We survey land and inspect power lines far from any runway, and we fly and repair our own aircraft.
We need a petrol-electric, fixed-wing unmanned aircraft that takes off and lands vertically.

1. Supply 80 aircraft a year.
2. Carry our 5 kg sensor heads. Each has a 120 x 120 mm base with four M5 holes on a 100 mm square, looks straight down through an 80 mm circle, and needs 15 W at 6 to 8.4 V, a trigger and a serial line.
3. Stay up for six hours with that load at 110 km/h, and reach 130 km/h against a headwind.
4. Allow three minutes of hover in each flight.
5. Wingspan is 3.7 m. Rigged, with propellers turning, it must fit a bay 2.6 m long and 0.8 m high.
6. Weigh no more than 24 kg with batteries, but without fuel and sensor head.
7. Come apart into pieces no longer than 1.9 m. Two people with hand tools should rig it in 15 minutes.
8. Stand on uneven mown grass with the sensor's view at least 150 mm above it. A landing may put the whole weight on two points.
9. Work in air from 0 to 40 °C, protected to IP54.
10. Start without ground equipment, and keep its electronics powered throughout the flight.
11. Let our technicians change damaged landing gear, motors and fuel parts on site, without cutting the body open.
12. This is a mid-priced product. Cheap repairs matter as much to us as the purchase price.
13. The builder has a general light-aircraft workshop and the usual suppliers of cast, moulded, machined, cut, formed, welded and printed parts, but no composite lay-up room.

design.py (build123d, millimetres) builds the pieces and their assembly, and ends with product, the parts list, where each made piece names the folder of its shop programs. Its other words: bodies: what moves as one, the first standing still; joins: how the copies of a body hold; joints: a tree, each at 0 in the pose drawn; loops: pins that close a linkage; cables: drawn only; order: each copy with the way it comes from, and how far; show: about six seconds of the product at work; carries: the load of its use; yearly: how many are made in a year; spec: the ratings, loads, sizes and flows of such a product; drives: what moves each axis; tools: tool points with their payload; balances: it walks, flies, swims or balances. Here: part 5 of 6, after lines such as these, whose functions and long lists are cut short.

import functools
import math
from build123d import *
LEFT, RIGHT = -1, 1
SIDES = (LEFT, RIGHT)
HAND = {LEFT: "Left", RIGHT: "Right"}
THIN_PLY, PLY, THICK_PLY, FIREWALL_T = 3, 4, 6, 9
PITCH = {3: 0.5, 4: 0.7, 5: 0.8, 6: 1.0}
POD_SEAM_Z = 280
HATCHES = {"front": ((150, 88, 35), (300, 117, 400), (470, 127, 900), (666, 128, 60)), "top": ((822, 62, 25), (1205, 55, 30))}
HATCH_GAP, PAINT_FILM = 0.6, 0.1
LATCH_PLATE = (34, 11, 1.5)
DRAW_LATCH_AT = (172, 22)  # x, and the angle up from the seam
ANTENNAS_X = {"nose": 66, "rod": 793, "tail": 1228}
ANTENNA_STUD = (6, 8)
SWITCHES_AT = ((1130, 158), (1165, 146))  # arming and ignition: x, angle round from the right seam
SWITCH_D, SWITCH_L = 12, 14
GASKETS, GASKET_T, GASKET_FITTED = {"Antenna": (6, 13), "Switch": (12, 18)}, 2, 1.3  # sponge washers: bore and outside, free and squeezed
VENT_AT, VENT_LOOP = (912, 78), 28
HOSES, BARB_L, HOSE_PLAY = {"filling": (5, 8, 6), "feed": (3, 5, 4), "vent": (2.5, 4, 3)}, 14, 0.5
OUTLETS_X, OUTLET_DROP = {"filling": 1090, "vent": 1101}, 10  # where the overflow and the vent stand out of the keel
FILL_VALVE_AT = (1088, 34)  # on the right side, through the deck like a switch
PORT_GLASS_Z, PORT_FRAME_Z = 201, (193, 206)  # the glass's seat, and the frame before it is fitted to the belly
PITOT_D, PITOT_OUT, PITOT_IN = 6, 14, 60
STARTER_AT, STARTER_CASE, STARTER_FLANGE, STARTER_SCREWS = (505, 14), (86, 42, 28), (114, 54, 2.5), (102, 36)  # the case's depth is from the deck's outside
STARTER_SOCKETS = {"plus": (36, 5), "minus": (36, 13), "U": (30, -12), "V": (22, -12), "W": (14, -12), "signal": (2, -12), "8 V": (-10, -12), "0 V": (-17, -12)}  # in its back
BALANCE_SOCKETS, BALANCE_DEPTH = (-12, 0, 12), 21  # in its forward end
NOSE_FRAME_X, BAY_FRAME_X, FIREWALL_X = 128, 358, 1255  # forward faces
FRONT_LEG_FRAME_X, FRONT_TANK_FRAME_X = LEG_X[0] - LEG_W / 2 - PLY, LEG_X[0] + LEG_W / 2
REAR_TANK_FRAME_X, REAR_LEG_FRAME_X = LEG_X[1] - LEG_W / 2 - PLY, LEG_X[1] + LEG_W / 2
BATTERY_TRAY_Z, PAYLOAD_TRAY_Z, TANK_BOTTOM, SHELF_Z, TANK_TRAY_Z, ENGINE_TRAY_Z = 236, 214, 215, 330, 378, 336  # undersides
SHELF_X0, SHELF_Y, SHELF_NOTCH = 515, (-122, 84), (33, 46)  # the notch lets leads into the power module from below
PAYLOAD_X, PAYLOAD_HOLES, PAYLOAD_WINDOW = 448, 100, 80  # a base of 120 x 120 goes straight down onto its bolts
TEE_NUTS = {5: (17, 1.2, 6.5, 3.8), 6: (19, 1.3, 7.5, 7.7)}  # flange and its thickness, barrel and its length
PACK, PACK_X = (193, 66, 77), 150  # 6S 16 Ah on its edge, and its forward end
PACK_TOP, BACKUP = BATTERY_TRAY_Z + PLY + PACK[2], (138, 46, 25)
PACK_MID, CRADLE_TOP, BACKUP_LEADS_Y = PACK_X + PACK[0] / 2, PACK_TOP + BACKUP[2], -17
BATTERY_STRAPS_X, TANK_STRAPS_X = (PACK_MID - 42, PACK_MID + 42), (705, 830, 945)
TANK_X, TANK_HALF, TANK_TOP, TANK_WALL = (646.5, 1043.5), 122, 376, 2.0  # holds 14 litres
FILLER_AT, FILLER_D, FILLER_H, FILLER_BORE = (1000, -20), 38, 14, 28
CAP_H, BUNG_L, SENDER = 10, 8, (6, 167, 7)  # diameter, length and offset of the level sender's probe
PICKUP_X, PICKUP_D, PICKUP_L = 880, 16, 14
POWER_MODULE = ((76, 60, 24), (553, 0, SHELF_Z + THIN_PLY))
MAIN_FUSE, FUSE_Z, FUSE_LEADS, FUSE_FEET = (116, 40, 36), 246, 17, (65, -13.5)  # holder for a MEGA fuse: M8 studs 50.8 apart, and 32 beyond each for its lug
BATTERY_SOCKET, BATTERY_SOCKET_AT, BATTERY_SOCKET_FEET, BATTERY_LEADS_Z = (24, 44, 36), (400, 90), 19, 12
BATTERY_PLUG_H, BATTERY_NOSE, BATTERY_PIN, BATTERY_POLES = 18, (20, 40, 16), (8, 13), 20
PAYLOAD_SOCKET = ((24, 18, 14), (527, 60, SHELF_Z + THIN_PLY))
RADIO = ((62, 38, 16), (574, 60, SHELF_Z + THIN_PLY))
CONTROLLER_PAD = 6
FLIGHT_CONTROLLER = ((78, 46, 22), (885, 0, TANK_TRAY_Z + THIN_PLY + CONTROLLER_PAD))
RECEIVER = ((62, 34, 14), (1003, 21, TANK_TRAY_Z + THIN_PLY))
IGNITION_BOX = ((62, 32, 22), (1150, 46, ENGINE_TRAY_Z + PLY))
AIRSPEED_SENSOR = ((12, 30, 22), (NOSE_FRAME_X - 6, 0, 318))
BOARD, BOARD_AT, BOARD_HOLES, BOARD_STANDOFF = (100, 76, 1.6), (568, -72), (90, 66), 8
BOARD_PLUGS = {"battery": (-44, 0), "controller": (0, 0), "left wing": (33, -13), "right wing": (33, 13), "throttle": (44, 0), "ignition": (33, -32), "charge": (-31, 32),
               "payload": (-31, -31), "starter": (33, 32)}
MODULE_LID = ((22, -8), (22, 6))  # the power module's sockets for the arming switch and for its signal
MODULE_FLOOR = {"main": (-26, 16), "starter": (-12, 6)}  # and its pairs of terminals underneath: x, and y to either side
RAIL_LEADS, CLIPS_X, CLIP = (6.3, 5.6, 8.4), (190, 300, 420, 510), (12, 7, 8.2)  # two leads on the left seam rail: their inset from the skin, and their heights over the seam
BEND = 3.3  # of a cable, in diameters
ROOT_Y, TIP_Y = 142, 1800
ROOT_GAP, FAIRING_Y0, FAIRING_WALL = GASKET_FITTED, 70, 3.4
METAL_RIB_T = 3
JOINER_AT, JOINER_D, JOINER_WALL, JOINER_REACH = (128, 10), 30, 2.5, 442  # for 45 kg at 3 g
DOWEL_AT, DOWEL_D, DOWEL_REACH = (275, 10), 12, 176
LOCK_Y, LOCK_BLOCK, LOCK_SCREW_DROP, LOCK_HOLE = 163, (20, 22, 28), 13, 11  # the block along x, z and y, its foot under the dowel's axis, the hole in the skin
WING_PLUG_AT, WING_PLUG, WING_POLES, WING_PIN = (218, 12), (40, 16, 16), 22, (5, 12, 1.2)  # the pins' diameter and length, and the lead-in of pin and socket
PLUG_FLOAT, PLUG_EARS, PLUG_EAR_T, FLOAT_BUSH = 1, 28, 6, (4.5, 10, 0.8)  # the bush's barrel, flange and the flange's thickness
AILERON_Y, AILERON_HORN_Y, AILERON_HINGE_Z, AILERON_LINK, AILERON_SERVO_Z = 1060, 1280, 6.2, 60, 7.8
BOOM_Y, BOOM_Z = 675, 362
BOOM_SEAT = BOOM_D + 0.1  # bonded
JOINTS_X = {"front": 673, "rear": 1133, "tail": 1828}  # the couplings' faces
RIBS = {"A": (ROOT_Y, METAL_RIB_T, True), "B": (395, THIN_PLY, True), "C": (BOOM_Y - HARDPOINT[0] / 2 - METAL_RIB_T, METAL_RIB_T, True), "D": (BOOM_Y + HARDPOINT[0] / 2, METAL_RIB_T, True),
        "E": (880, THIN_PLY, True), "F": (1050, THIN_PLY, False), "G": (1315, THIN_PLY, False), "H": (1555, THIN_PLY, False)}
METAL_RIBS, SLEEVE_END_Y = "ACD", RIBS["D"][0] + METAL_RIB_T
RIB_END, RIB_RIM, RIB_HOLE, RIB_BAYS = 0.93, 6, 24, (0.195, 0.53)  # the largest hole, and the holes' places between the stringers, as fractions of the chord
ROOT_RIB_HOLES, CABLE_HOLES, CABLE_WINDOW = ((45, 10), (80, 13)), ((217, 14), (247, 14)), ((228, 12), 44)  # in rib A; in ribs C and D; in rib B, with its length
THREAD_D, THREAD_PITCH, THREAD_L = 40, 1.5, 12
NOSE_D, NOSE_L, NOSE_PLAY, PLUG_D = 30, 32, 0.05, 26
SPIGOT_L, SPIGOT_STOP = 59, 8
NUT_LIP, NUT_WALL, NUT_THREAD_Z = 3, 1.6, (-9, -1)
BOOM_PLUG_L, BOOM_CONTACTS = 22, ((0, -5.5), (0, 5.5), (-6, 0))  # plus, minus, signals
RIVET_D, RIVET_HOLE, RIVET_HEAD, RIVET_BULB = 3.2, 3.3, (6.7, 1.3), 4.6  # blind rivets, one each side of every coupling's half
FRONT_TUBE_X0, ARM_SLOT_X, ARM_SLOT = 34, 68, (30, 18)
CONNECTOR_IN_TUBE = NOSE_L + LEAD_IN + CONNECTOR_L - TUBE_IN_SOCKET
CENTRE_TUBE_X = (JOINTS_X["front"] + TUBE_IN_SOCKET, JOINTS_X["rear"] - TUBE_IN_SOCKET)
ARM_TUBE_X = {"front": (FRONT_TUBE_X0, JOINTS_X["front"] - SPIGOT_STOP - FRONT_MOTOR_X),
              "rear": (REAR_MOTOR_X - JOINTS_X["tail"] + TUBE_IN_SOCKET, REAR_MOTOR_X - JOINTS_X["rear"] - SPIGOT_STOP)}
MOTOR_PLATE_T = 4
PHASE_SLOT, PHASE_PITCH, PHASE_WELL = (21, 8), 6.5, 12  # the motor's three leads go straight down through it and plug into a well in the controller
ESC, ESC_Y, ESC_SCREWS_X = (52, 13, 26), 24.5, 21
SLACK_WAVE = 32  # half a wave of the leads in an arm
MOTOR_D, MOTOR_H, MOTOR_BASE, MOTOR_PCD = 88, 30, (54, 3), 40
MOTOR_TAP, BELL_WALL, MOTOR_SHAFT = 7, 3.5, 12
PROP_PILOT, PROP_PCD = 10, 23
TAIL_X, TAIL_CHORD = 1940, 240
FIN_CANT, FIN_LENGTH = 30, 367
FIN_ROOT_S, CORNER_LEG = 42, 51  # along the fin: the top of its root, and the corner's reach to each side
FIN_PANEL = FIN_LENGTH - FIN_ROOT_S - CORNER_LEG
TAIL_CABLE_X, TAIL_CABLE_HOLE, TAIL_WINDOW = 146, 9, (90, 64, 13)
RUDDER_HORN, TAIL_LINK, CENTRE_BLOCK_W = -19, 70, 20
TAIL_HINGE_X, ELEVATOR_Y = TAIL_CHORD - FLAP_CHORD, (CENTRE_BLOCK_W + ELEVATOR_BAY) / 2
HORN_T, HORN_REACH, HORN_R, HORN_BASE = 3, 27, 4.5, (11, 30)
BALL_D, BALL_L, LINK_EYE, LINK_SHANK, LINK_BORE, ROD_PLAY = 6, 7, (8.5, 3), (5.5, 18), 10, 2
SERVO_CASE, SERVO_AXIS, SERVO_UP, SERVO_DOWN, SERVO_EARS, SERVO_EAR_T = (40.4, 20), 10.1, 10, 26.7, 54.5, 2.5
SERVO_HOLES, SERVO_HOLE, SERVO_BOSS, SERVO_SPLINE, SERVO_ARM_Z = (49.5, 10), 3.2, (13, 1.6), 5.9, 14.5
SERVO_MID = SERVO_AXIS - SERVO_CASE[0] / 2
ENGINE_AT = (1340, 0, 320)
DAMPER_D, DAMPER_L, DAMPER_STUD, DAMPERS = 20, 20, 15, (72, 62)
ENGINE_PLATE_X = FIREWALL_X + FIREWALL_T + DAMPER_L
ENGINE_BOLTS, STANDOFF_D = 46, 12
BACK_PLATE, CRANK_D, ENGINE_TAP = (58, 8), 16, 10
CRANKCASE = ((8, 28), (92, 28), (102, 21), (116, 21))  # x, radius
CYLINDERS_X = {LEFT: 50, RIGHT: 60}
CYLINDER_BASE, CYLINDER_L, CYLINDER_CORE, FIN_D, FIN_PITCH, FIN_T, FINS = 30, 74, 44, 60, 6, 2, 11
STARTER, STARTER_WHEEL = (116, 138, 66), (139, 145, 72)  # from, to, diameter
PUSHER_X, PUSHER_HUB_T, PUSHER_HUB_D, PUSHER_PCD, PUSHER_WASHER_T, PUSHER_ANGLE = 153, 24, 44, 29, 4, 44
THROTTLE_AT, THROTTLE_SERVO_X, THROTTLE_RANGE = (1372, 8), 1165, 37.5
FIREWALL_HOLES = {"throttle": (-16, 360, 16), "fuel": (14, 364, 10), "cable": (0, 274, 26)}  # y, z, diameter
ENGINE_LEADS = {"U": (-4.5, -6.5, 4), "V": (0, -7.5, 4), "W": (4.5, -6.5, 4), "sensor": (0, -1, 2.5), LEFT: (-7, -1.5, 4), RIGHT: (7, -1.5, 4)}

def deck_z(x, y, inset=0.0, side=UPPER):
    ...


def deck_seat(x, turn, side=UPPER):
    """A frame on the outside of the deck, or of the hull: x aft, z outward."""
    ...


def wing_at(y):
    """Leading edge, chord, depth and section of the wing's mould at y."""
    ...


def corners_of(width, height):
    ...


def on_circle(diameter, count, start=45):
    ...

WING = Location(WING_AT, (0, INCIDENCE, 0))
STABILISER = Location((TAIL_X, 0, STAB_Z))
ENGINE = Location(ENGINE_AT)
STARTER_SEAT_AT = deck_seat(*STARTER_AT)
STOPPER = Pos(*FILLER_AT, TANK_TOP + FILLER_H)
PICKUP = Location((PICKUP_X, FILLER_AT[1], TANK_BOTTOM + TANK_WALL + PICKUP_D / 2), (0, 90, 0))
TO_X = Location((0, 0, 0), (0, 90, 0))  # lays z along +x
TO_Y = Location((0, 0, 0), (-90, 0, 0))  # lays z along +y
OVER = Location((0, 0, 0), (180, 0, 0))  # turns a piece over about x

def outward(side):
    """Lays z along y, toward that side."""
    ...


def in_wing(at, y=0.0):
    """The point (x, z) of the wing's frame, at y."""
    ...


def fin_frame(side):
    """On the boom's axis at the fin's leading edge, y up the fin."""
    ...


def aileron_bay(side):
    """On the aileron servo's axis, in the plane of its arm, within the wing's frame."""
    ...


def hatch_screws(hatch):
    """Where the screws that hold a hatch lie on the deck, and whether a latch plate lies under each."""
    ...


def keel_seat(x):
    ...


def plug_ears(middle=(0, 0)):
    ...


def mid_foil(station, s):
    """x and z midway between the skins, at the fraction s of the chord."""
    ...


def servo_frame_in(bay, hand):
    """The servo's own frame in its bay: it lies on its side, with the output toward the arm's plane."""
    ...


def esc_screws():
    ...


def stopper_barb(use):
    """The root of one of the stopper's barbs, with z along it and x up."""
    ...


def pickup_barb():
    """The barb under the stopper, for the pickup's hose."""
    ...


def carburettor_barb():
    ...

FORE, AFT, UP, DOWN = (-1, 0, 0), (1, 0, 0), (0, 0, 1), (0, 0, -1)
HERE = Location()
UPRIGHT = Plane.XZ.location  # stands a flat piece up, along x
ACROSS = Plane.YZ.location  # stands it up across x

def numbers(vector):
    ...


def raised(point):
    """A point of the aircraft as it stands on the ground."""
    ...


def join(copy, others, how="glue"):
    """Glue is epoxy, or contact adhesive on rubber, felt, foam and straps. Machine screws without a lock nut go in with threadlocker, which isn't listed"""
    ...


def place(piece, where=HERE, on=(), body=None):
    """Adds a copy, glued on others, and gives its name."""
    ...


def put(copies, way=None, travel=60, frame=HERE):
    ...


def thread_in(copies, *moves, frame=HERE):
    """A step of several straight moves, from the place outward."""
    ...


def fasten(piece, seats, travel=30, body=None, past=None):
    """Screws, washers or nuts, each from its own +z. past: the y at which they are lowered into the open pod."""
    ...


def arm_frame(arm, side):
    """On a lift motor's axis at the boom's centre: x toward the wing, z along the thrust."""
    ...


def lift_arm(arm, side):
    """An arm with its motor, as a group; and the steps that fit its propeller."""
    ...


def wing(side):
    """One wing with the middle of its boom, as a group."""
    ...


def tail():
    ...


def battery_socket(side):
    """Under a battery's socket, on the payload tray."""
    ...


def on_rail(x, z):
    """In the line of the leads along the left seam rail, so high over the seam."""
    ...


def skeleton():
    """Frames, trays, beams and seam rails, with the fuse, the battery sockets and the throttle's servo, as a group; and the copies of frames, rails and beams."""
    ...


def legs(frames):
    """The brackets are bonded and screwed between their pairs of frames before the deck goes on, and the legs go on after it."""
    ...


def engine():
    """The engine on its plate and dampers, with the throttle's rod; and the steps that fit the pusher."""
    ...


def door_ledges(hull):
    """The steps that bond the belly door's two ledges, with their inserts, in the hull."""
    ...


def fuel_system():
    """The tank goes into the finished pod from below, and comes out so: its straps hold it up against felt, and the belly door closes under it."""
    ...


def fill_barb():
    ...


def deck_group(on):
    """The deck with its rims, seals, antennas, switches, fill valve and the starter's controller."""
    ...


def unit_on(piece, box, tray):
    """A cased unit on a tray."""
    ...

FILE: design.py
def pod():
    """The steps up to a pod that is ready for its wings, and those that finish it."""
    built, frames, rails, beams = skeleton()
    hull = place("Hull", HERE, frames + rails)
    nose = place("Nose cone", HERE, [hull, *rails])
    brackets, lower_legs = legs(frames)
    engine_steps, pusher = engine()
    frame = place("Window frame", HERE, [hull])
    steps = [put(hull), put(frame, UP, 100), put(place("Window glass", Pos(PAYLOAD_X, 0, PORT_GLASS_Z), [frame]), UP, 100), *door_ledges(hull),
             built, put("@skeleton", UP, 260), *brackets, *engine_steps, put(unit_on("Airspeed sensor", AIRSPEED_SENSOR, frames[0]), UP, 100),
             put(nose, UP, 100), put(place("Pitot tube", Pos(0, 0, POD_SEAM_Z) * TO_X, [nose]), FORE, 80),
             deck_group([nose, frames[0], *frames[3:5], *frames[6:], *rails, *beams]), put("@deck", UP, 200)]

    fairings = [place(f"{HAND[side]} root fairing", WING, ["Deck-1"]) for side in SIDES]
    for side, fairing in zip(SIDES, fairings):
        socket = place("Wing connector", WING * Pos(WING_PLUG_AT[0], side * (ROOT_Y - ROOT_GAP), WING_PLUG_AT[1]) * outward(side), [fairing])
        gasket = place("Root gasket", WING * Pos(0, side * (ROOT_Y - ROOT_GAP) + GASKET_T * (side == RIGHT), 0) * UPRIGHT, [fairing])
        steps += [put(fairing, (0, side, 0), 90), put(socket, (0, side, 0), 30), put(gasket, (0, side, 0), 30)]
    for piece, (x, z), reach, on in (("Centre sleeve", JOINER_AT, ROOT_Y - 2, beams), ("Wing dowel", DOWEL_AT, DOWEL_REACH, beams), ("Wing joiner", JOINER_AT, JOINER_REACH, [])):
        steps.append(put(place(piece, WING * Pos(x, -reach, z) * TO_Y, on), (0, LEFT, 0), reach + ROOT_Y + 20))

    pad = place("Controller pad", Pos(*FLIGHT_CONTROLLER[1]) * Pos(0, 0, -CONTROLLER_PAD), ["Tank tray-1"])
    board = Pos(*BOARD_AT, SHELF_Z + THIN_PLY + BOARD_STANDOFF)
    steps += [put(pad, UP, 100), put(unit_on("Flight controller", FLIGHT_CONTROLLER, pad), UP, 100), thread_in(unit_on("Satellite receiver", RECEIVER, "Tank tray-1"), (0, 0, 4), (0, -4, 0), (0, 0, 100)),
              thread_in(unit_on("Ignition box", IGNITION_BOX, "Engine tray-1"), (0, 0, 20), (-50, 0, 0), (0, -IGNITION_BOX[1][1], 0), (0, 0, 90)),
              put([unit_on(*unit, "Power shelf-1") for unit in (("Power module", POWER_MODULE), ("Payload socket", PAYLOAD_SOCKET), ("Telemetry radio", RADIO))], UP, 140),
              thread_in(place("Distribution board", board), (0, 0, 25), (0, 10, 0), (0, 0, 100)), *fasten("Button screw M3x5", [board * Pos(x, y, BOARD[2]) for x, y in corners_of(*BOARD_HOLES)]),
              *lower_legs, *fuel_system()]

    packs = [place("Lift battery", Pos(PACK_MID, side * PACK[1] / 2, BATTERY_TRAY_Z + PLY)) for side in SIDES]
    backup = place("Backup battery", Pos(PACK_MID, 0, PACK_TOP))
    straps = [place("Battery strap", Pos(x, 0, 0) * ACROSS, ["Battery tray-1"]) for x in BATTERY_STRAPS_X]
    long_strap = place("Long strap", Pos(PACK_MID, 0, 0) * UPRIGHT)
    join(long_strap, straps, "sew")
    finish = [*[thread_in(pack, (0, 0, 12), (40, 0, 0), (0, 0, 220)) for pack in packs], put(place("Battery cradle", Pos(PACK_MID, 0, PACK_TOP)), UP, 140), put(backup, UP, 140),
               *[{**put(band), "in_place": "tied"} for band in (straps, long_strap)], put([place("Battery plug", battery_socket(side) * Pos(0, 0, BATTERY_SOCKET[2])) for side in SIDES], UP, 200)]
    for hatch in HATCHES:
        finish.append(put(place(f"{hatch.capitalize()} hatch"), UP, 150))
        for at, latched in hatch_screws(hatch):
            seat = deck_seat(*at) * Pos(0, 0, PAINT_FILM)
            if latched:
                finish += [*fasten("Latch plate", [seat], 10), *fasten("Button screw M4x10", [seat * Pos(0, 0, LATCH_PLATE[2])])]
            else:
                finish += fasten("Button screw M4x8", [seat])
    for side in SIDES:
        seat = deck_seat(DRAW_LATCH_AT[0], 90 - side * (90 - DRAW_LATCH_AT[1])) * Rot(0, 0, 90 + 90 * side)
        finish.append(put([place("Draw latch", seat, ["Deck-1"]), place("Latch keeper", seat, ["Front hatch-1"])], UP, 20, seat))
    return steps, finish + pusher


def build_order():
    """Wings, arms, tail and hatches come off for transport."""
    steps, finish = pod()
    propellers = []
    for side in SIDES:
        lock = WING * Pos(DOWEL_AT[0], side * LOCK_Y, DOWEL_AT[1] - LOCK_SCREW_DROP) * OVER  # its screw has a nylon locking patch
        steps += [wing(side), put(f"@{HAND[side].lower()} wing", (0, side, 0), JOINER_REACH), *fasten("Button screw M5x20", [lock])]
        for arm, way in (("front", FORE), ("rear", AFT)):
            built, propeller = lift_arm(arm, side)
            steps += [built, put("@" + built["group"], way, 80)]
            propellers += propeller
    return steps + [tail(), put("@tail", AFT, 80)] + finish + propellers


ORDER = build_order()


# ======================================================================== Cables and hoses

CABLES = []
RED, BLUE, GREY, DARK, FUEL_HOSE, WHITE = "#b01818 rubber", "#204090 rubber", "#70747a rubber", "black rubber", "#d8c020 rubber", "white rubber"
OVER_TANK_Z, OVER_SLEEVE_Z = 394, 423


def cable(d, finish, *corners):
    """A lead or hose in straight runs, bent round at each corner. Grey leads have several cores, black antenna leads are coaxial, and the yellow hose is FKM."""
    points = [Vector(corner) for corner in corners]
    ways = [(b - a).normalized() for a, b in zip(points, points[1:])]
    route = [(points[0], ways[0])]
    for corner, before, after in zip(points[1:], ways, ways[1:]):
        lead = max(BEND * d * math.tan(math.radians(before.get_angle(after)) / 2), d)
        route += [(corner - before * lead, before), (corner + after * lead, after)]
    route.append((points[-1], ways[-1]))
    CABLES.append({"d": d, "finish": finish, "through": [["airframe", raised(point), numbers(way)] for point, way in route]})


def within(frame, *points):
    return [(frame * Pos(*point)).position for point in points]


def port(box, way, y=0.0, out=0.0):
    """A socket in the forward (-1) or aft (1) end of a cased unit, or a point so far out from it."""
    (length, _, height), (x0, y0, z0) = box
    return x0 + way * (length / 2 + out), y0 + y, z0 + height / 2


def in_lid(box, socket, z=None):
    """A socket in the lid of a cased unit, or the point over it at z."""
    (_, _, height), (x0, y0, z0) = box
    return x0 + socket[0], y0 + socket[1], z or z0 + height


def from_board(plug, z=OVER_TANK_Z, shift=(0, 0)):
    """Straight up from a plug of the distribution board."""
    x, y = map(sum, zip(BOARD_AT, BOARD_PLUGS[plug], shift))
    return (x, y, SHELF_Z + THIN_PLY + BOARD_STANDOFF + BOARD[2]), (x, y, z)


def lane(y):
    """Aft through the front tank frame and over the wing's sleeve."""
    sleeve_x = in_wing(JOINER_AT).X
    return (TANK_X[0] + 20, y, OVER_TANK_Z), (sleeve_x - 75, y, OVER_TANK_Z), (sleeve_x - 18, y, OVER_SLEEVE_Z), (sleeve_x + 12, y, OVER_SLEEVE_Z)


def root_cables(side):
    """From the power module and the board to a wing's socket."""
    def to_socket(x, y):
        pole = (WING_PLUG_AT[0] + x, WING_PLUG_AT[1])
        turn = in_wing(pole, side * y)
        return *lane(side * y)[1:], turn + Vector(-34, 0, 0), turn, in_wing(pole, side * (ROOT_Y - ROOT_GAP - WING_PLUG[2]))

    for finish, pole, y, at in ((RED, -1, 60, 20), (DARK, 1, 44, 7)):
        cable(7, finish, port(POWER_MODULE, 1, side * at), port(POWER_MODULE, 1, side * at, 19), (FRONT_TANK_FRAME_X - 16, side * (at + 4), OVER_TANK_Z - 4), (TANK_X[0] + 40, side * y, OVER_TANK_Z),
              *to_socket(pole * WING_POLES / 2, y))
    high = OVER_TANK_Z + 13
    cable(6.5, GREY, *from_board(f"{HAND[side].lower()} wing", high), (TANK_X[0] + 6, side * 52, high), (TANK_X[0] + 45, side * 52, high), *to_socket(0, 52))

def wing_cables(side):
    """From a wing's plug through ribs B and C to its two couplings, and on to its aileron."""
    (plug_x, plug_z), back, rib_b, rib_c = WING_PLUG_AT, ROOT_Y + WING_PLUG[2], RIBS["B"][0], RIBS["C"][0]

    def to_boom(d, finish, way, pole, level, in_hole, in_tube):
        """Each place is an offset: from the plug's middle, in height between the ribs, from the middle of the hole in rib C, and from the boom's axis."""
        (x, z), hole, end = (plug_x + pole[0], plug_z + pole[1]), Vector(CABLE_HOLES[way > 0]) + Vector(in_hole), CENTRE_TUBE_X[way > 0] - way * CONNECTOR_IN_TUBE
        over, y, low = in_wing((hole.X, hole.Y)), side * (BOOM_Y + in_tube[0]), BOOM_Z + in_tube[1]
        cable(d, finish, *within(WING, (x, side * back, z), (x, side * (back + 12), z), (x, side * (back + 50), plug_z + level), ((x + hole.X) / 2, side * rib_b, plug_z + level),
                                 (hole.X, side * (rib_c - 90), plug_z + level)), (over.X, side * (rib_c - 30), over.Z), (over.X, y, over.Z), (over.X, y, low), (end, y, low))

    for way, signals in ((-1, 2), (1, 5)):  # forward and aft; the aft loom also feeds the tail
        for finish, pole in ((RED, -1), (DARK, 1)):
            to_boom(5.5, finish, way, (pole * WING_POLES / 2, 3 * way), 3 * way, (3 * pole, 4.5), (2, 3 * pole * way))
        to_boom(signals, GREY, way, (3 * way, 0), -9, (0, -2.5), (-4.5, 0))
    case, (hole_x, hole_z) = servo_frame_in(aileron_bay(side), -side), CABLE_HOLES[1]
    outer_ribs = [(x, side * y, z) for y, _, _ in (RIBS["E"], RIBS["F"]) for x, z in [mid_foil(wing_at(y), RIB_BAYS[-1])]]
    cable(3, GREY, *within(WING, (plug_x + 15, side * back, plug_z), (plug_x + 15, side * (back + 12), plug_z), (plug_x + 27, side * rib_b, plug_z - 2), (hole_x + 7.5, side * (rib_c - 90), hole_z - 3),
                           (hole_x + 7.5, side * (SLEEVE_END_Y + 10), hole_z - 3), *outer_ribs), *within(WING * case, (SERVO_MID, 0, -SERVO_DOWN - 40), (SERVO_MID, 0, -SERVO_DOWN)))


def arm_cables(arm, side):
    """From a coupling's plug to the speed controller, and its three phases straight up to the motor. The slack in the tube lets the unit be lifted out and unplugged."""
    at = arm_frame(arm, side)
    start = ARM_TUBE_X[arm][1] + SPIGOT_STOP + NOSE_L - BOOM_PLUG_L
    crests = [ARM_SLOT_X + SLACK_WAVE * k for k in range(int((start - ARM_SLOT_X) / SLACK_WAVE) - 2, 1, -1)]
    for d, finish, z, swing in ((5.5, RED, -4.2, 12), (5.5, DARK, 1.4, 12), (2, GREY, 5.4, 9)):
        waves = [(x, swing * (-1) ** (len(crests) - k), z) for k, x in enumerate(crests)]
        cable(d, finish, *within(at, (start, 3, z), (crests[0] + SLACK_WAVE, 3, z), *waves, (ARM_SLOT_X + 19, 3, z), (ARM_SLOT_X - 10, ESC_Y, z), (ESC[0] / 2, ESC_Y, z)))
    for x in (-PHASE_PITCH, 0, PHASE_PITCH):
        cable(5.5, BLUE, *within(at, (x, ESC_Y, BOOM_SEAT / 2 - PHASE_WELL), (x, ESC_Y, BOOM_SEAT / 2 + MOTOR_PLATE_T + MOTOR_TAP)))
    if arm == "rear":
        end = ARM_TUBE_X[arm][0] + CONNECTOR_IN_TUBE
        cable(4.5, GREY, *within(at, (start, -4.5, 0), (start - 14, -4.5, 0), (start - 50, -2, -10), (end + 80, -2, -10), (end + 45, -4.5, 0), (end, -4.5, 0)))


def tail_cables(side):
    """From the tail's plug up the fin, to the rudder's servo and the elevator's."""
    foot, plug = fin_frame(side), JOINTS_X["tail"] - NOSE_L + BOOM_PLUG_L - TAIL_X
    servo_x, case = TAIL_HINGE_X - TAIL_LINK + SERVO_MID, SERVO_ARM_Z + SERVO_DOWN
    end = FIN_ROOT_S + FIN_PANEL / 2 + RUDDER_HORN + case
    x = TAIL_CABLE_X - 2
    cable(3, GREY, *within(foot, (plug, 2, 0), (x, 2, 0), (x, end + 14, 0), (servo_x, end + 14, 0), (servo_x, end, 0)))
    x, end = TAIL_CABLE_X + 2, side * (ELEVATOR_Y + case)
    cable(3, GREY, *within(foot, (plug, -2, 0), (x, -2, 0), (x, FIN_LENGTH, 0)), *within(STABILISER, (x, end + side * 20, 0), (servo_x, end + side * 20, 0), (servo_x, end, 0)))


def from_starter(socket, out):
    """A socket in the back of the starter's controller, and the point so far out from it."""
    return within(STARTER_SEAT_AT, *[(*STARTER_SOCKETS[socket], -STARTER_CASE[2] - z) for z in (0, out)])


def into_module(pair, side, z):
    """From the height z up into one of a pair of terminals under the power module."""
    (x, y), (x0, _, floor) = MODULE_FLOOR[pair], POWER_MODULE[1]
    return (x0 + x, side * y, z), (x0 + x, side * y, floor)


def battery_cables():
    """The lift packs are joined in series through their sockets and the fuse. Every lead keeps beside the payload's way, ahead of it or behind it."""
    rear, z, (x, y), tray = PACK_X + PACK[0], PACK_TOP - 14, BATTERY_SOCKET_AT, PAYLOAD_TRAY_Z + PLY
    back, low, near, far = x + BATTERY_SOCKET[0] / 2, tray + BATTERY_LEADS_Z, y - BATTERY_POLES / 2, y + BATTERY_POLES / 2
    for side, inner, outer in ((LEFT, RED, DARK), (RIGHT, DARK, RED)):
        for finish, start, pole in ((inner, 44, near), (outer, 58, far)):
            cable(9, finish, (rear, side * start, z), (rear + 12, side * start, z), (x, side * pole, z), (x, side * pole, tray + BATTERY_SOCKET[2] + BATTERY_PLUG_H))
        turn, terminal = into_module("main", side, 292)
        cable(9, inner, (back, side * near, low), (turn[0], side * near, low), (turn[0], side * near, turn[2]), turn, terminal)  # round the fuse's lid
        fuse_x = FRONT_LEG_FRAME_X - FUSE_LEADS
        cable(9, outer, (back, side * far, low), (back + 40, side * far, low), (fuse_x - 50, side * far, FUSE_Z), (fuse_x, side * far, FUSE_Z), (fuse_x, side * MAIN_FUSE[0] / 2, FUSE_Z))
    tail_end, across, high = PACK_MID + BACKUP[0] / 2, rear + 23, PACK_TOP + 16
    for finish, way in ((RED, 1), (DARK, -1)):
        (foot, top), beside = from_board("battery", 378, (0, 3.6 * way)), 2.4 * way
        cable(4.5, finish, (tail_end, BACKUP_LEADS_Y + beside, high), (across + beside, BACKUP_LEADS_Y + beside, high), (across + beside, beside - y, high), (top[0] - 60, beside - y, top[2]), top, foot)
    starts = ((tail_end, BACKUP_LEADS_Y, PACK_TOP + 6), (rear, 20, PACK_TOP - 4), (rear, -20, PACK_TOP - 4))
    for k, (start, socket) in enumerate(zip(starts, BALANCE_SOCKETS)):  # the balance leads
        cable(4, GREY, start, (across + 6 * k, *start[1:]), (across + 6 * k, 114 - 6 * k, start[2]),
              *within(STARTER_SEAT_AT, *[(-STARTER_CASE[0] / 2 - out, socket, -BALANCE_DEPTH) for out in (20, 0)]))


def pod_cables():
    for finish, socket, side in ((RED, "plus", RIGHT), (DARK, "minus", LEFT)):  # under the shelf
        start, out = from_starter(socket, 20)
        cable(4.5, finish, start, out, *into_module("starter", side, out.Z))
    for finish, socket, way in ((RED, "8 V", 1), (DARK, "0 V", -1)):
        (start, out), (foot, top) = from_starter(socket, 11), from_board("charge", 372 + 2 * way, (2.5 * way, 0))
        cable(3, finish, start, out, (out.X, out.Y, top[2]), (SHELF_X0 + 3 + 2 * way, 72, top[2]), (top[0], 30, top[2]), top, foot)
    (start, out), (foot, top) = from_starter("signal", 11), from_board("starter", 379)
    cable(2.5, GREY, start, out, (out.X, out.Y, top[2]), (SHELF_X0 + 9, 74, top[2]), (POWER_MODULE[1][0] + 7, -22, top[2]), top, foot)
    foot, top = from_board("payload", 364)
    over = in_lid(PAYLOAD_SOCKET, (0, 0), top[2])
    cable(4, GREY, foot, top, (over[0], -40, top[2]), over, in_lid(PAYLOAD_SOCKET, (0, 0)))

    def along_rail(z, rise_x, top):
        """Through the frames' notches and the clips, then up the left flank, behind the payload's way."""
        places = sorted((NOSE_FRAME_X - 16, NOSE_FRAME_X + 2, *CLIPS_X, *[(a + b) / 2 for a, b in zip((NOSE_FRAME_X, *CLIPS_X), CLIPS_X)], rise_x))
        return *[on_rail(x, z) for x in places], (rise_x, SHELF_Y[0] - 10, SHELF_Z + 20), (rise_x, SHELF_Y[0] + 10, top)

    def to_controller(y):
        return (*lane(y), port(FLIGHT_CONTROLLER, -1, y, 12), port(FLIGHT_CONTROLLER, -1, y))

    cable(6, GREY, *from_board("controller", OVER_TANK_Z + 22), (TANK_X[0] + 10, -20, OVER_TANK_Z + 22), *to_controller(-15)[1:])
    to_switch, to_computer = MODULE_LID
    cable(2.5, GREY, in_lid(POWER_MODULE, to_computer), in_lid(POWER_MODULE, to_computer, OVER_TANK_Z + 6), (TANK_X[0], 3, OVER_TANK_Z + 6), *to_controller(6)[1:])
    cable(2.5, GREY, port(RADIO, 1, -8), port(RADIO, 1, -8, 10), (FRONT_TANK_FRAME_X - 18, 46, OVER_TANK_Z + 5), (TANK_X[0] + 10, 30, OVER_TANK_Z + 4), *to_controller(15)[1:])
    x, y, z = AIRSPEED_SENSOR[1]
    (_, width, height), (_, lower, upper), rise_x = AIRSPEED_SENSOR[0], RAIL_LEADS, POWER_MODULE[1][0]
    cable(2.5, GREY, (x, -width / 2, z + height / 2), (x, -width, z + height / 2), on_rail(x - 30, lower) + Vector(0, 14, 0), *along_rail(lower, rise_x + 3, OVER_TANK_Z - 6),
          (rise_x + 3, -1, OVER_TANK_Z), *to_controller(-6))
    cable(3, WHITE, (PITOT_IN, 0, POD_SEAM_Z), (x, 0, POD_SEAM_Z), (x, 0, z))  # the pitot's hose; the sensor takes its static pressure from the pod
    cable(2.5, GREY, port(FLIGHT_CONTROLLER, 1, 15), port(FLIGHT_CONTROLLER, 1, 15, 10), (in_wing(DOWEL_AT).X + 5, 15, 404), port(RECEIVER, -1, -9, 8), port(RECEIVER, -1, -9))

    def to_stud(at, length, *ahead):
        return within(deck_seat(*at), *ahead, (0, 0, GASKET_FITTED - length))

    stud_l = ANTENNA_STUD[1]
    cable(2.5, DARK, port(RADIO, 1, 8), port(RADIO, 1, 8, 10), (FRONT_TANK_FRAME_X - 18, 53, OVER_TANK_Z + 21), (TANK_X[0] + 30, 30, OVER_TANK_Z + 21), (ANTENNAS_X["rod"] - 40, 0, OVER_SLEEVE_Z - 1),
          *to_stud((ANTENNAS_X["rod"], 90), stud_l, (0, 0, -stud_l - 10)))
    cable(2.5, DARK, port(RECEIVER, -1, 9), port(RECEIVER, -1, 9, 8), (in_wing(DOWEL_AT).X + 5, 33, 404), *lane(33)[:0:-1], (TANK_X[0] + 34, 28, OVER_TANK_Z + 8), (TANK_X[0], 22, OVER_TANK_Z + 8),
          (rise_x - 3, 20, OVER_TANK_Z + 8), *along_rail(upper, rise_x - 3, OVER_TANK_Z - 6)[::-1], on_rail(ANTENNAS_X["nose"] + 14, upper + 6), *to_stud((ANTENNAS_X["nose"], 90), stud_l, (0, 0, -stud_l - 16)))
    cable(2.5, DARK, port(RECEIVER, 1, 0), port(RECEIVER, 1, 0, 60), *to_stud((ANTENNAS_X["tail"], 90), stud_l, (-40, 0, -stud_l - 12), (0, 0, -stud_l - 12)))

    def past_tank(y):
        dowel_x, inward = in_wing(DOWEL_AT).X, math.copysign(abs(y) - 10, y)
        return (dowel_x - 90, y, 408), (dowel_x + 10, y, 408), (REAR_TANK_FRAME_X - 15, inward, 390), (REAR_TANK_FRAME_X + 20, inward, 388)

    def to_terminal(at, x, out):
        return within(deck_seat(*at), (x, 0, -SWITCH_L - out), (x, 0, GASKET_FITTED - SWITCH_L))

    arming, ignition = SWITCHES_AT
    cable(3, GREY, in_lid(POWER_MODULE, to_switch), in_lid(POWER_MODULE, to_switch, OVER_TANK_Z + 8), (TANK_X[0] + 10, -16, OVER_TANK_Z + 8), *lane(-34)[1:], past_tank(-34)[0], *past_tank(-58)[1:3], (REAR_TANK_FRAME_X + 24, -44, 378), (REAR_LEG_FRAME_X - 12, -44, 364),
          (REAR_LEG_FRAME_X + 12, -50, 356), (REAR_LEG_FRAME_X + 12, -84, 349), *to_terminal(arming, 0, 11))
    cable(3, RED, *from_board("ignition", OVER_TANK_Z, (-1.5, 0)), (FRONT_TANK_FRAME_X - 12, -72.5, OVER_TANK_Z), *lane(-72.5), *past_tank(-72.5), *to_terminal(ignition, -3, 26))
    cable(3, RED, *to_terminal(ignition, 3, 30)[::-1], (IGNITION_BOX[1][0] - 30, -20, 368), port(IGNITION_BOX, -1, -7, 16)[:2] + (356,), port(IGNITION_BOX, -1, -7))
    cable(3, DARK, *from_board("ignition", OVER_TANK_Z - 4, (1.5, 0)), (FRONT_TANK_FRAME_X - 12, -69, OVER_TANK_Z - 4), *lane(-69), *past_tank(-69), (REAR_LEG_FRAME_X - 12, -58, 386),
          port(IGNITION_BOX, -1, 7, 14)[:2] + (372,), port(IGNITION_BOX, -1, 7, 14), port(IGNITION_BOX, -1, 7))
    case = Vector(THROTTLE_SERVO_X + SERVO_AXIS - SERVO_CASE[0], THROTTLE_AT[1], ENGINE_TRAY_Z + PLY + 7)
    cable(3, GREY, *from_board("throttle"), (FRONT_TANK_FRAME_X - 12, -65.5, OVER_TANK_Z), *lane(-65.5), *past_tank(-65.5), case + Vector(-36, -30, 30), case + Vector(-16, 0, 0), case)

    def in_grommet(lead, *xs):
        y, z, _ = ENGINE_LEADS[lead]
        return [(x, y, FIREWALL_HOLES["cable"][1] + z) for x in xs]

    window_x, starter_x, sensor_x = FIREWALL_X - 33, STARTER[0] + 11, CRANKCASE[2][0] - 22
    for k, phase in enumerate("UVW", -1):
        y, (across, *_), (start, out) = 70 + 4.5 * k, ENGINE_LEADS[phase], from_starter(phase, 19.5 - 4.5 * k)
        cable(4, BLUE, start, out, (out.X, out.Y, OVER_TANK_Z - 16), (SHELF_X0 + 45, out.Y, OVER_TANK_Z - 16), (FRONT_TANK_FRAME_X - 14, y - 4, OVER_TANK_Z - 2), *lane(y), *past_tank(y),
              (REAR_TANK_FRAME_X + 20, y - 40, 305), *in_grommet(phase, REAR_LEG_FRAME_X + 60, ENGINE_AT[0] + starter_x), *within(ENGINE, (starter_x, across, -STARTER[2] / 2)))
    for side, x in CYLINDERS_X.items():
        cap = CYLINDER_BASE + CYLINDER_L + 4 + 16
        cable(4, DARK, port(IGNITION_BOX, 1, side * 5 - 4), port(IGNITION_BOX, 1, side * 5 - 4, 16), (window_x, side * 7, 356), *in_grommet(side, window_x, ENGINE_PLATE_X + DAMPER_STUD + 11),
              *within(ENGINE, (-26, side * cap, 0), (x - 20, side * cap, 0)))
    cable(2.5, GREY, port(IGNITION_BOX, 1, -12), port(IGNITION_BOX, 1, -12, 10), (window_x - 12, 0, 352), *in_grommet("sensor", window_x - 12, ENGINE_AT[0] + sensor_x),
          *within(ENGINE, (sensor_x, 0, -CRANKCASE[0][1])))


def hoses():
    """Every hose is clamped on a barb of its own size. When the tank is full, petrol leaves by the overflow, which is as wide as the filling hose."""
    def off(barb_at, out):
        return within(barb_at, (0, 0, BARB_L), (0, 0, BARB_L + out))

    def off_stopper(use, out):
        return off(STOPPER * stopper_barb(use), out)

    def outlet(hose):
        return within(keel_seat(OUTLETS_X[hose]), (0, 0, -50), (0, 0, OUTLET_DROP))

    filling, feed, vent = (HOSES[hose][1] for hose in ("filling", "feed", "vent"))
    (x, y), (hole_y, hole_z, _), z, dowel_x = FILLER_AT, FIREWALL_HOLES["fuel"], STOPPER.position.Z + CAP_H / 2, in_wing(DOWEL_AT).X
    cable(feed, FUEL_HOSE, *within(PICKUP, (0, 0, PICKUP_L + BARB_L)), (x - SENDER[2], y, PICKUP.position.Z), off(STOPPER * pickup_barb(), 0)[0])
    cable(feed, FUEL_HOSE, *off_stopper("feed", 30), (REAR_LEG_FRAME_X + 10, y, z - 11), (FIREWALL_X - 33, hole_y, hole_z + 5), (FIREWALL_X - 8, hole_y, hole_z), (ENGINE_PLATE_X - 8, hole_y, hole_z),
          *off(ENGINE * carburettor_barb(), 8)[::-1])
    cable(filling, FUEL_HOSE, *off_stopper("fill", 36), (FILL_VALVE_AT[0], 12, 352), *off(fill_barb(), 35)[::-1])
    cable(filling, FUEL_HOSE, *off_stopper("overflow", 48), (OUTLETS_X["filling"] - 6, -24, 320), *outlet("filling"))
    # The vent's loop shows on the deck, and its end lies under the belly. The sealant round the hoses in deck and keel isn't drawn
    loop = within(Pos(*VENT_AT, deck_z(*VENT_AT)), (0, -45, -15), (0, 0, -15), (0, 0, 15), (VENT_LOOP, 0, 15), (VENT_LOOP, 0, -16), (VENT_LOOP + 40, -30, -20))
    cable(vent, WHITE, *off_stopper("vent", 6.5), (dowel_x + 3, -4, z + 10), *loop, (REAR_TANK_FRAME_X - 10, 44, 396), (REAR_TANK_FRAME_X + 19, 34, 394), (OUTLETS_X["vent"], 34, 362),
          (OUTLETS_X["vent"], 0, 325), *outlet("vent"))
    sender = within(STOPPER * Rot(0, 0, 25), (-FILLER_D / 2, 0, CAP_H / 2), (-FILLER_D, 0, CAP_H / 2))
    cable(2.5, GREY, *sender, (dowel_x + 3, -24, z + 9), port(FLIGHT_CONTROLLER, 1, -15, 10), port(FLIGHT_CONTROLLER, 1, -15))  # the level sender's lead


battery_cables()
pod_cables()
hoses()
for hand in SIDES:
    root_cables(hand)
    wing_cables(hand)
    arm_cables("front", hand)
    arm_cables("rear", hand)
    tail_cables(hand)


# ======================================================================== The product

PAINT, BLACK = "#dfe3e0 paint", "#1c1c1e anodised aluminium"
RODS = {kind: link - 2 * (LINK_SHANK[1] - LINK_BORE + ROD_PLAY) for kind, link in (("Aileron", AILERON_LINK), ("Tail", TAIL_LINK), ("Throttle", THROTTLE_AT[0] - THROTTLE_SERVO_X))}
SERVO = "digital servo 40 x 20, IP54, steel gears, 7.4 V 4 A, 3.2 N m, with 27 mm arm"
BALL_LINK, STEEL_LINK = "ball link M3", "rod end M3, all stainless steel"
MOTOR = "brushless outrunner motor 88 x 30, 150 rpm/V, 12S, 3.6 kW peak, IP54"
PETROL_ENGINE = "two-stroke petrol motor, flat twin 70 cc, 4.5 kW, with IP54 starter-generator, silencers, air filter and a throttle sprung shut"


def made(material, finish):
    return {"material": material, "finish": finish}


def bought(name, material, finish, grams, threads=None):
    return {"bought": name, "material": material, "finish": finish, "grams": grams, **({"threads": threads} if threads else {})}


def blind_rivet(length, grip, finish, grams):
    return {**bought(f"blind rivet {RIVET_D} x {length}, dome, aluminium, set in a grip of {grip}", "aluminium AlMg3.5", finish, grams), "set": True}


def thread(male, d, start, end, pitch=None):
    return {"male": male, "d": d, "pitch": pitch or PITCH[d], "from": numbers(start), "to": numbers(end)}


def tapped(d, places, z0, z1, pitch=None):
    return [thread(False, d, (x, y, z0), (x, y, z1), pitch) for x, y in places]


def stud(d, length, pitch=None):
    return [thread(True, d, (0, 0, 0), (0, 0, -length), pitch)]


def tee_thread(d):
    _, thick, _, length = TEE_NUTS[d]
    return tapped(d, [(0, 0)], -length, thick)


POD_SHELL, SHELL, PRINTED, BARE_PRINT = made("PET", PAINT), made("PC", PAINT), made("PA12", PAINT), made("PA12", "#8a8c8e plastic")
PLYWOOD, SPRUCE = made("plywood", "varnished plywood"), made("spruce", "varnished spruce")
FOAM, FELT, SLEEVE = made("foam", "#303030 foam"), made("felt", "#8a8680 felt"), made("phenolic laminate", "#6b4226 plastic")
ALLOY, SPAR_ALLOY = made("aluminium 6061-T6", "aluminium"), made("aluminium 7075-T6", "aluminium")
BLACK_ALLOY, RED_ALLOY = made("aluminium 6061-T6", BLACK), made("aluminium 6061-T6", "#b01824 anodised aluminium")
SOCKET_THREAD, NUT_THREAD = stud(THREAD_D, THREAD_L, THREAD_PITCH)[0], tapped(THREAD_D, [(0, 0)], *NUT_THREAD_Z, THREAD_PITCH)[0]
LINK_THREAD = [thread(False, 3, (LINK_SHANK[1], 0, 0), (LINK_SHANK[1] - LINK_BORE, 0, 0))]

MADE = {
    "Hull": POD_SHELL,
    "Deck": POD_SHELL,
    "Front hatch": POD_SHELL,
    "Front hatch rim": POD_SHELL,
    "Top hatch": POD_SHELL,
    "Top hatch rim": POD_SHELL,
    "Belly door": POD_SHELL,
    "Door stiffener": PLYWOOD,
    "Front door ledge": BARE_PRINT,
    "Rear door ledge": BARE_PRINT,
    "Starter frame": BARE_PRINT,
    "Hatch lug": BARE_PRINT,
    "Latch plate": BLACK_ALLOY,
    "Nose cone": PRINTED,
    "Window frame": made("PA12", "black plastic"),
    "Left root fairing": PRINTED,
    "Right root fairing": PRINTED,
    "Nose frame": PLYWOOD,
    "Bay frame": PLYWOOD,
    "Front leg frame": PLYWOOD,
    "Front tank frame": PLYWOOD,
    "Rear tank frame": PLYWOOD,
    "Rear leg frame": PLYWOOD,
    "Firewall": PLYWOOD,
    "Seam rail": PLYWOOD,
    "Battery tray": PLYWOOD,
    "Payload tray": PLYWOOD,
    "Power shelf": PLYWOOD,
    "Tank tray": PLYWOOD,
    "Engine tray": PLYWOOD,
    "Wing beam": PLYWOOD,
    "Side frame": PLYWOOD,
    "Fuel tank": made("HDPE", "#e8e4d4 plastic"),
    "Tank pad": FELT,
    "Tank liner": FELT,
    "Battery cradle": FOAM,
    "Controller pad": FOAM,
    "Wing joiner": made("aluminium 7075-T6", "anodised aluminium"),
    "Centre sleeve": SLEEVE,
    "Wing dowel": SPAR_ALLOY,
    "Root gasket": FOAM,
    "Leg": made("aluminium 7075-T6", "#3a3d40 anodised aluminium"),
    "Leg bracket": SPAR_ALLOY,
    "Left upper wing skin": SHELL,
    "Left lower wing skin": SHELL,
    "Right upper wing skin": SHELL,
    "Right lower wing skin": SHELL,
    "Spar cap": SPAR_ALLOY,
    "Spar web": PLYWOOD,
    "Rear spar": PLYWOOD,
    "Rib A": SPAR_ALLOY,
    "Rib B": PLYWOOD,
    "Rib C": SPAR_ALLOY,
    "Rib D": SPAR_ALLOY,
    "Rib E": PLYWOOD,
    "Rib F": PLYWOOD,
    "Rib G": PLYWOOD,
    "Rib H": PLYWOOD,
    "Wing sleeve": SPAR_ALLOY,
    "Sleeve collar": ALLOY,
    "Lock block": ALLOY,
    "Inner stringer": SPRUCE,
    "Flat stringer": SPRUCE,
    "Middle stringer": SPRUCE,
    "Trailing stringer": SPRUCE,
    "Outer stringer": SPRUCE,
    "Tip stringer": SPRUCE,
    "Inner edge strip": SPRUCE,
    "Outer edge strip": SPRUCE,
    "Middle hinge": PRINTED,
    "Left wing tip": PRINTED,
    "Left bearing block": PRINTED,
    "Left boom fairing": PRINTED,
    "Left wing servo cover": PRINTED,
    "Left wing servo frame": BARE_PRINT,
    "Right wing tip": PRINTED,
    "Right bearing block": PRINTED,
    "Right boom fairing": PRINTED,
    "Right wing servo cover": PRINTED,
    "Right wing servo frame": BARE_PRINT,
    "Aileron skin": SHELL,
    "Left aileron horn skin": SHELL,
    "Right aileron horn skin": SHELL,
    "Aileron tube": ALLOY,
    "Elevator skin": SHELL,
    "Elevator horn skin": SHELL,
    "Elevator tube": ALLOY,
    "Rudder skin": SHELL,
    "Left rudder horn skin": SHELL,
    "Right rudder horn skin": SHELL,
    "Rudder tube": ALLOY,
    "Flap rib": PLYWOOD,
    "Flap end": PRINTED,
    "Horn": BLACK_ALLOY,
    "Outer fin skin": SHELL,
    "Left inner fin skin": SHELL,
    "Right inner fin skin": SHELL,
    "Upper stabiliser skin": SHELL,
    "Lower stabiliser skin": SHELL,
    "Tail rib": PLYWOOD,
    "Fin spar": ALLOY,
    "Fin rear spar": PLYWOOD,
    "Stabiliser spar": ALLOY,
    "Stabiliser rear spar": PLYWOOD,
    "Fin root": PRINTED,
    "Tail corner": PRINTED,
    "Centre block": PRINTED,
    "Tail servo cover A": PRINTED,
    "Tail servo cover B": PRINTED,
    "Tail servo frame": BARE_PRINT,
    "Centre tube": made("aluminium 7075-T6", PAINT),
    "Front arm tube": SPAR_ALLOY,
    "Front arm upper shell": SHELL,
    "Front arm lower shell": SHELL,
    "Rear arm tube": SPAR_ALLOY,
    "Rear arm upper shell": SHELL,
    "Rear arm lower shell": SHELL,
    "Tail tube": SPAR_ALLOY,
    "Hardpoint": ALLOY,
    "Wing socket": {**BLACK_ALLOY, "threads": [SOCKET_THREAD]},
    "Tail socket": {**BLACK_ALLOY, "threads": [SOCKET_THREAD]},
    "Spigot": BLACK_ALLOY,
    "Wing nut ring": {**ALLOY, "threads": [NUT_THREAD]},
    "Tail nut": {**ALLOY, "threads": [NUT_THREAD]},
    "Cuff": made("PA12", "black plastic"),
    "Arm cap": PRINTED,
    "Arm former": PLYWOOD,
    "Saddle": ALLOY,
    "Motor plate": made("aluminium 6061-T6", PAINT),
    "Propeller cap": BLACK_ALLOY,
    "Engine plate": RED_ALLOY,
    "Engine standoff": RED_ALLOY,
    "Pusher washer": BLACK_ALLOY,
    "Distribution board": made("FR4", "green plastic"),
}
BOUGHT = {
    "Button screw M3x5": {"bought": "ISO7380 M3x5"},
    "Button screw M3x6": {"bought": "ISO7380 M3x6"},
    "Button screw M3x8": {"bought": "ISO7380 M3x8"},
    "Button screw M3x10": {"bought": "ISO7380 M3x10"},
    "Button screw M3x12": {"bought": "ISO7380 M3x12"},
    "Button screw M4x8": {"bought": "ISO7380 M4x8"},
    "Button screw M4x10": {"bought": "ISO7380 M4x10"},
    "Button screw M4x12": {"bought": "ISO7380 M4x12"},
    "Button screw M4x16": {"bought": "ISO7380 M4x16"},
    "Button screw M5x10": {"bought": "ISO7380 M5x10"},
    "Button screw M5x16": {"bought": "ISO7380 M5x16"},
    "Button screw M5x20": {"bought": "ISO7380 M5x20"},
    "Cap screw M5x40": {"bought": "ISO4762 M5x40", "finish": "zinc steel"},
    "Cap screw M5x65": {"bought": "ISO4762 M5x65"},
    "Tapping screw 2.2x6.5": {"bought": "TAPPING 2.2x6.5"},
    "Tapping screw 2.9x9.5": {"bought": "TAPPING 2.9x9.5"},
    "Washer M5": {"bought": "ISO7089 M5"},
    "Washer M6": {"bought": "ISO7089 M6"},
    "Nut M3": {"bought": "ISO4032 M3"},
    "Lock nut M3": {"bought": "ISO10511 M3"},
    "Lock nut M5": {"bought": "ISO7040 M5"},
    "Lock nut M6": {"bought": "ISO7040 M6"},
    "Thin nut M6": {"bought": "ISO4035 M6"},
    "O-ring": {"bought": "ORING 37x2", "material": "rubber NBR"},
    "Insert M4": {"bought": "INSERT M4x6"},
    "Hinge pin": {"bought": "ISO2338 4x20"},
    "Clocking pin": {"bought": "ISO2338 3x5"},
    "Collar pin": {"bought": "ISO2338 5x14"},
    "Stop pin": {"bought": "ISO2338 3x35"},
    "Aileron rod": {"bought": f"ROD M3x{RODS['Aileron']}"},
    "Tail rod": {"bought": f"ROD M3x{RODS['Tail']}"},
    "Throttle rod": {"bought": f"ROD M3x{RODS['Throttle']}"},
    "Panel nut": bought("thin panel nut M12x0.75, hexagon 14, 2 thick, brass", "brass", "nickel", 1.07, tapped(SWITCH_D, [(0, 0)], 0, 2, 0.75)),
    "Coupling key": bought("parallel key DIN6885 A 5 x 5 x 12, steel C45", "steel C45", "bright steel", 2.14),
    "Front cuff rivet": blind_rivet(12, 7, "aluminium", 0.55),
    "Rear cuff rivet": blind_rivet(12, 8, "aluminium", 0.55),
    "Socket rivet": blind_rivet(6, 3, BLACK, 0.34),
    "Tail spigot rivet": blind_rivet(6, 2, BLACK, 0.34),
    "Board standoff": bought("brass spacer M3 x 8, tapped through", "brass", "brass", 1.41, tapped(3, [(0, 0)], 0, 4) + tapped(3, [(0, 0)], 8, 4)),
    "Float bush": bought("flanged spacer bush 3.2 x 4.5 x 3.2, flange 10, stainless steel", "stainless steel", "stainless steel", 0.65),
    "Tee nut M5": bought("tee nut M5 x 5, four prongs, steel", "mild steel", "zinc steel", 2.3, tee_thread(5)),
    "Tee nut M6": bought("tee nut M6 x 9, four prongs, steel", "mild steel", "zinc steel", 3.6, tee_thread(6)),
    "Window glass": bought("float glass disc 110 x 2, anti-reflection coated", "glass", "clear", 47),
    "Damper": bought("chloroprene buffer mount 20 x 20, two studs M6 x 15", "steel", "black rubber", 22, stud(6, DAMPER_STUD) + [thread(True, 6, (0, 0, DAMPER_L), (0, 0, DAMPER_L + DAMPER_STUD))]),
    "Throttle grommet": bought("membrane grommet 13 x 16 for a 9 mm panel, NBR", "rubber NBR", "black rubber", 1.6),
    "Fuel grommet": bought("grommet 5 x 10 for a 9 mm panel, NBR", "rubber NBR", "black rubber", 1.1),
    "Cable grommet": bought("membrane grommet 22 x 26 for a 9 mm panel, NBR", "rubber NBR", "black rubber", 3.4),
    "Rib grommet": bought("grommet 20 x 24 for a 3 mm panel, NBR", "rubber NBR", "black rubber", 1.2),
    "Front arm edging": bought("rubber edge channel for 1 mm, 90 long", "rubber EPDM", "black rubber", 0.4),
    "Rear arm edging": bought("rubber edge channel for 2 mm, 90 long", "rubber EPDM", "black rubber", 0.5),
    "Centre edging": bought("rubber edge channel for 2 mm, 150 long", "rubber EPDM", "black rubber", 0.9),
    "Left wing nose tape": bought("woven glass tape 30 wide, 1645 long, with its epoxy, left", "glass fibre", "#cfd8c4 plastic", 28),
    "Right wing nose tape": bought("woven glass tape 30 wide, 1645 long, with its epoxy, right", "glass fibre", "#cfd8c4 plastic", 28),
    "Fin nose tape": bought("woven glass tape 20 wide, 255 long, with its epoxy", "glass fibre", "#cfd8c4 plastic", 4),
    "Stabiliser nose tape": bought("woven glass tape 20 wide, 865 long, with its epoxy", "glass fibre", "#cfd8c4 plastic", 12),
    "Front hatch seal": bought("self-adhesive sponge lip seal 6.5 x 3.5, closed-cell NBR, 1350 long", "foam", "#303030 foam", 8),
    "Top hatch seal": bought("self-adhesive sponge lip seal 6.5 x 3.5, closed-cell NBR, 850 long", "foam", "#303030 foam", 4),
    "Antenna gasket": bought("closed-cell sponge washer 6 x 13 x 2", "foam", "#303030 foam", 0.05),
    "Switch gasket": bought("closed-cell sponge washer 12 x 18 x 2", "foam", "#303030 foam", 0.05),
    "Servo case": bought(SERVO, "PA6", "black plastic", 63),
    "Servo output": bought(SERVO, "aluminium", BLACK, 4, tapped(3, [(HORN_REACH, 0)], SERVO_ARM_Z + HORN_T / 2, SERVO_ARM_Z - HORN_T / 2)),
    "Link housing": bought(BALL_LINK, "PA6", "black plastic", 0.6, LINK_THREAD),
    "Link ball": bought(BALL_LINK, "brass", "brass", 0.7),
    "Steel link housing": bought(STEEL_LINK, "stainless steel", "stainless steel", 2.8, LINK_THREAD),
    "Steel link ball": bought(STEEL_LINK, "stainless steel", "stainless steel", 0.7),
    "Motor base": bought(MOTOR, "aluminium", BLACK, 70, tapped(4, on_circle(MOTOR_PCD, 4), 0, MOTOR_TAP)),
    "Motor windings": bought(MOTOR, "copper", "#3a2a20 paint", 290),
    "Motor bell": bought(MOTOR, "steel", BLACK, 170, tapped(4, on_circle(PROP_PCD, 4), MOTOR_H, MOTOR_H - 7.5)),
    "Speed controller": bought("sensorless motor controller 12S, 100 A, 120 A peak, sealed", "aluminium", BLACK, 66, tapped(3, [(x, 0) for x, _ in esc_screws()], 0, -6)),
    "Clockwise propeller": bought("carbon propeller 28 x 9.2 inch, clockwise", "carbon fibre", "#33363b plastic", 88),

    "Anticlockwise propeller": bought("carbon propeller 28 x 9.2 inch, anticlockwise", "carbon fibre", "#33363b plastic", 88),
    "Pusher propeller": bought("beech pusher propeller 22 x 15 inch, balanced, drilled for four M5 on 29", "beech", "#e2b04a varnished beech", 151),
    "Crankcase": bought(PETROL_ENGINE, "aluminium", "aluminium", 430, [thread(False, 5, (0, y, z), (ENGINE_TAP + 2, y, z)) for y, z in corners_of(ENGINE_BOLTS, ENGINE_BOLTS)]),
    "Crankshaft": bought(PETROL_ENGINE, "steel", "steel", 440, tapped(5, on_circle(PUSHER_PCD, 4), PUSHER_X, PUSHER_X - ENGINE_TAP - 3)),
    "Cylinder": bought(PETROL_ENGINE, "aluminium", "#2a2f9a paint", 270),
    "Spark plug cap": bought(PETROL_ENGINE, "silicone", "black rubber", 25),
    "Left silencer": bought(PETROL_ENGINE, "aluminium", "black paint", 110),
    "Right silencer": bought(PETROL_ENGINE, "aluminium", "black paint", 110),
    "Carburettor": bought(PETROL_ENGINE, "aluminium", "#3a3a3e paint", 140),
    "Throttle lever": bought(PETROL_ENGINE, "steel", "steel", 6, tapped(3, [(HORN_REACH, 0)], HORN_T / 2, -HORN_T / 2)),
    "Filter gauze": bought(PETROL_ENGINE, "aluminium", "#a88a88 paint", 20),
    "Filter lid": bought(PETROL_ENGINE, "aluminium", "black paint", 10),
    "Starter": bought(PETROL_ENGINE, "steel", "black paint", 260),
    "Ignition box": bought("twin capacitor-discharge ignition 6 to 8.4 V, 1 A", "aluminium", "aluminium", 130),
    "Starter controller": bought("starter-generator controller 12S, 40 A, with a 300 W balancing charger for 12S and 2S and an output of 8.2 V 8 A, in a finned metal case for panel mounting, with its seal",
                                 "aluminium", BLACK, 180),
    "Main fuse": bought("MEGA bolt-down fuse 350 A 58 V in a holder with two M8 studs and a lid", "PA6", "black plastic", 110),
    "Power module": bought("power module 12S, 400 A peak, with current sensor, precharge, cut-off and fused outputs of 175 A, 175 A and 50 A", "aluminium", "#1c1c1e anodised aluminium", 175),
    "Flight controller": bought("flight controller with two inertial units, barometer and compass, 5 V 1 A", "ABS", "black plastic", 85),
    "Satellite receiver": bought("RTK receiver for two antennas, 5 V 0.4 A", "ABS", "black plastic", 40),
    "Telemetry radio": bought("telemetry radio 900 MHz 1 W, 5 V 1 A", "aluminium", "aluminium", 50),
    "Airspeed sensor": bought("digital airspeed sensor 5 V", "ABS", "black plastic", 9),
    "Pitot tube": bought("pitot tube 6 x 74", "aluminium", "aluminium", 6),
    "Rod antenna": bought("rod antenna 900 MHz, 228 long", "ABS", "black plastic", 32, stud(*ANTENNA_STUD)),
    "Satellite antenna": bought("helix satellite antenna", "ABS", "black plastic", 22, stud(*ANTENNA_STUD)),
    "Arming switch": bought("sealed latching push switch M12, 2 A", "ABS", "black plastic", 9, stud(SWITCH_D, SWITCH_L, 0.75)),
    "Ignition switch": bought("sealed toggle switch M12, on-off, 10 A", "brass", "black plastic", 14, stud(SWITCH_D, SWITCH_L, 0.75)),
    "Lift battery": bought("lithium polymer pack 6S 22.2 V 16 Ah 25C, with protection, thermistor and balance lead", "PVC", "#24364f plastic", 1990),
    "Backup battery": bought("lithium polymer pack 2S 7.4 V 6 Ah 10C, with protection, thermistor and balance lead", "PVC", "#24364f plastic", 290),
    "Battery strap": bought("hook-and-loop strap 20 x 550", "fabric", "black fabric", 11),
    "Long strap": bought("hook-and-loop strap 20 x 700", "fabric", "black fabric", 13),
    "Tank strap": bought("polyester webbing strap 25 x 850 with a cam buckle", "fabric", "black fabric", 25),
    "Tank stopper": bought("expanding tank stopper 28, petrol-proof, with barbs of 6 to fill and to overflow through a 2 kPa valve, of 4 to feed and of 3 to vent, and a capacitive level sender 5 V",
                           "aluminium", "aluminium", 46),
    "Fuel pickup": bought("weighted fuel pickup with felt filter and a barb of 4", "brass", "brass", 18),
    "Fill valve": bought("dry-break fuel filling valve M12 with dust cap, FKM seals and a barb of 6", "aluminium", "#b01824 anodised aluminium", 8, stud(SWITCH_D, SWITCH_L, 0.75)),
    "Filling hose clamp": bought("spring band clamp for a hose of 8, stainless steel", "stainless steel", "stainless steel", 1.4),
    "Feed hose clamp": bought("spring band clamp for a hose of 5, stainless steel", "stainless steel", "stainless steel", 0.7),
    "Vent hose clamp": bought("spring band clamp for a hose of 4, stainless steel", "stainless steel", "stainless steel", 0.5),
    "Lead clip": bought("self-adhesive cable clip 12 x 7 for two leads of 2.5", "PA6", "black plastic", 0.5),
    "Battery socket": bought("keyed anti-spark battery socket with two shrouded pins of 350 A peak, on a screw foot", "PA6", "#d8b020 plastic", 48),
    "Battery plug": bought("keyed anti-spark battery plug with two recessed, touch-proof female contacts of 350 A peak", "PA6", "#d8b020 plastic", 38),
    "Payload socket": bought("keyed payload socket, six poles of 5 A", "PA6", "black plastic", 7),
    "Wing plug": bought("keyed blind-mating wing plug for float mounting, two poles of 180 A and twelve of 5 A", "ABS", "black plastic", 22, tapped(3, plug_ears(), METAL_RIB_T, METAL_RIB_T + PLUG_EAR_T)),
    "Wing connector": bought("keyed blind-mating wing socket, two poles of 180 A and twelve of 5 A", "ABS", "black plastic", 18),
    "Boom plug": bought("keyed round plug 26, two poles of 100 A and eight of 5 A", "ABS", "black plastic", 12),
    "Boom connector": bought("keyed round socket 26, two poles of 100 A and eight of 5 A", "ABS", "black plastic", 10),
    "Draw latch": bought("miniature draw latch 22 x 7 with keeper", "stainless steel", "black paint", 3),
    "Latch keeper": bought("miniature draw latch 22 x 7 with keeper", "stainless steel", "black paint", 1),
}


# The body lets in spray, so these are ordered sealed, the connectors as mated.
SEALED = ("Speed controller", "Ignition box", "Starter controller", "Main fuse", "Power module", "Flight controller", "Satellite receiver", "Telemetry radio", "Airspeed sensor",
          "Rod antenna", "Satellite antenna", "Arming switch", "Ignition switch", "Lift battery", "Backup battery", "Tank stopper", "Battery socket", "Battery plug", "Payload socket",
          "Wing plug", "Wing connector", "Boom plug", "Boom connector")
for unit in SEALED:
    BOUGHT[unit]["bought"] += ", IP54"
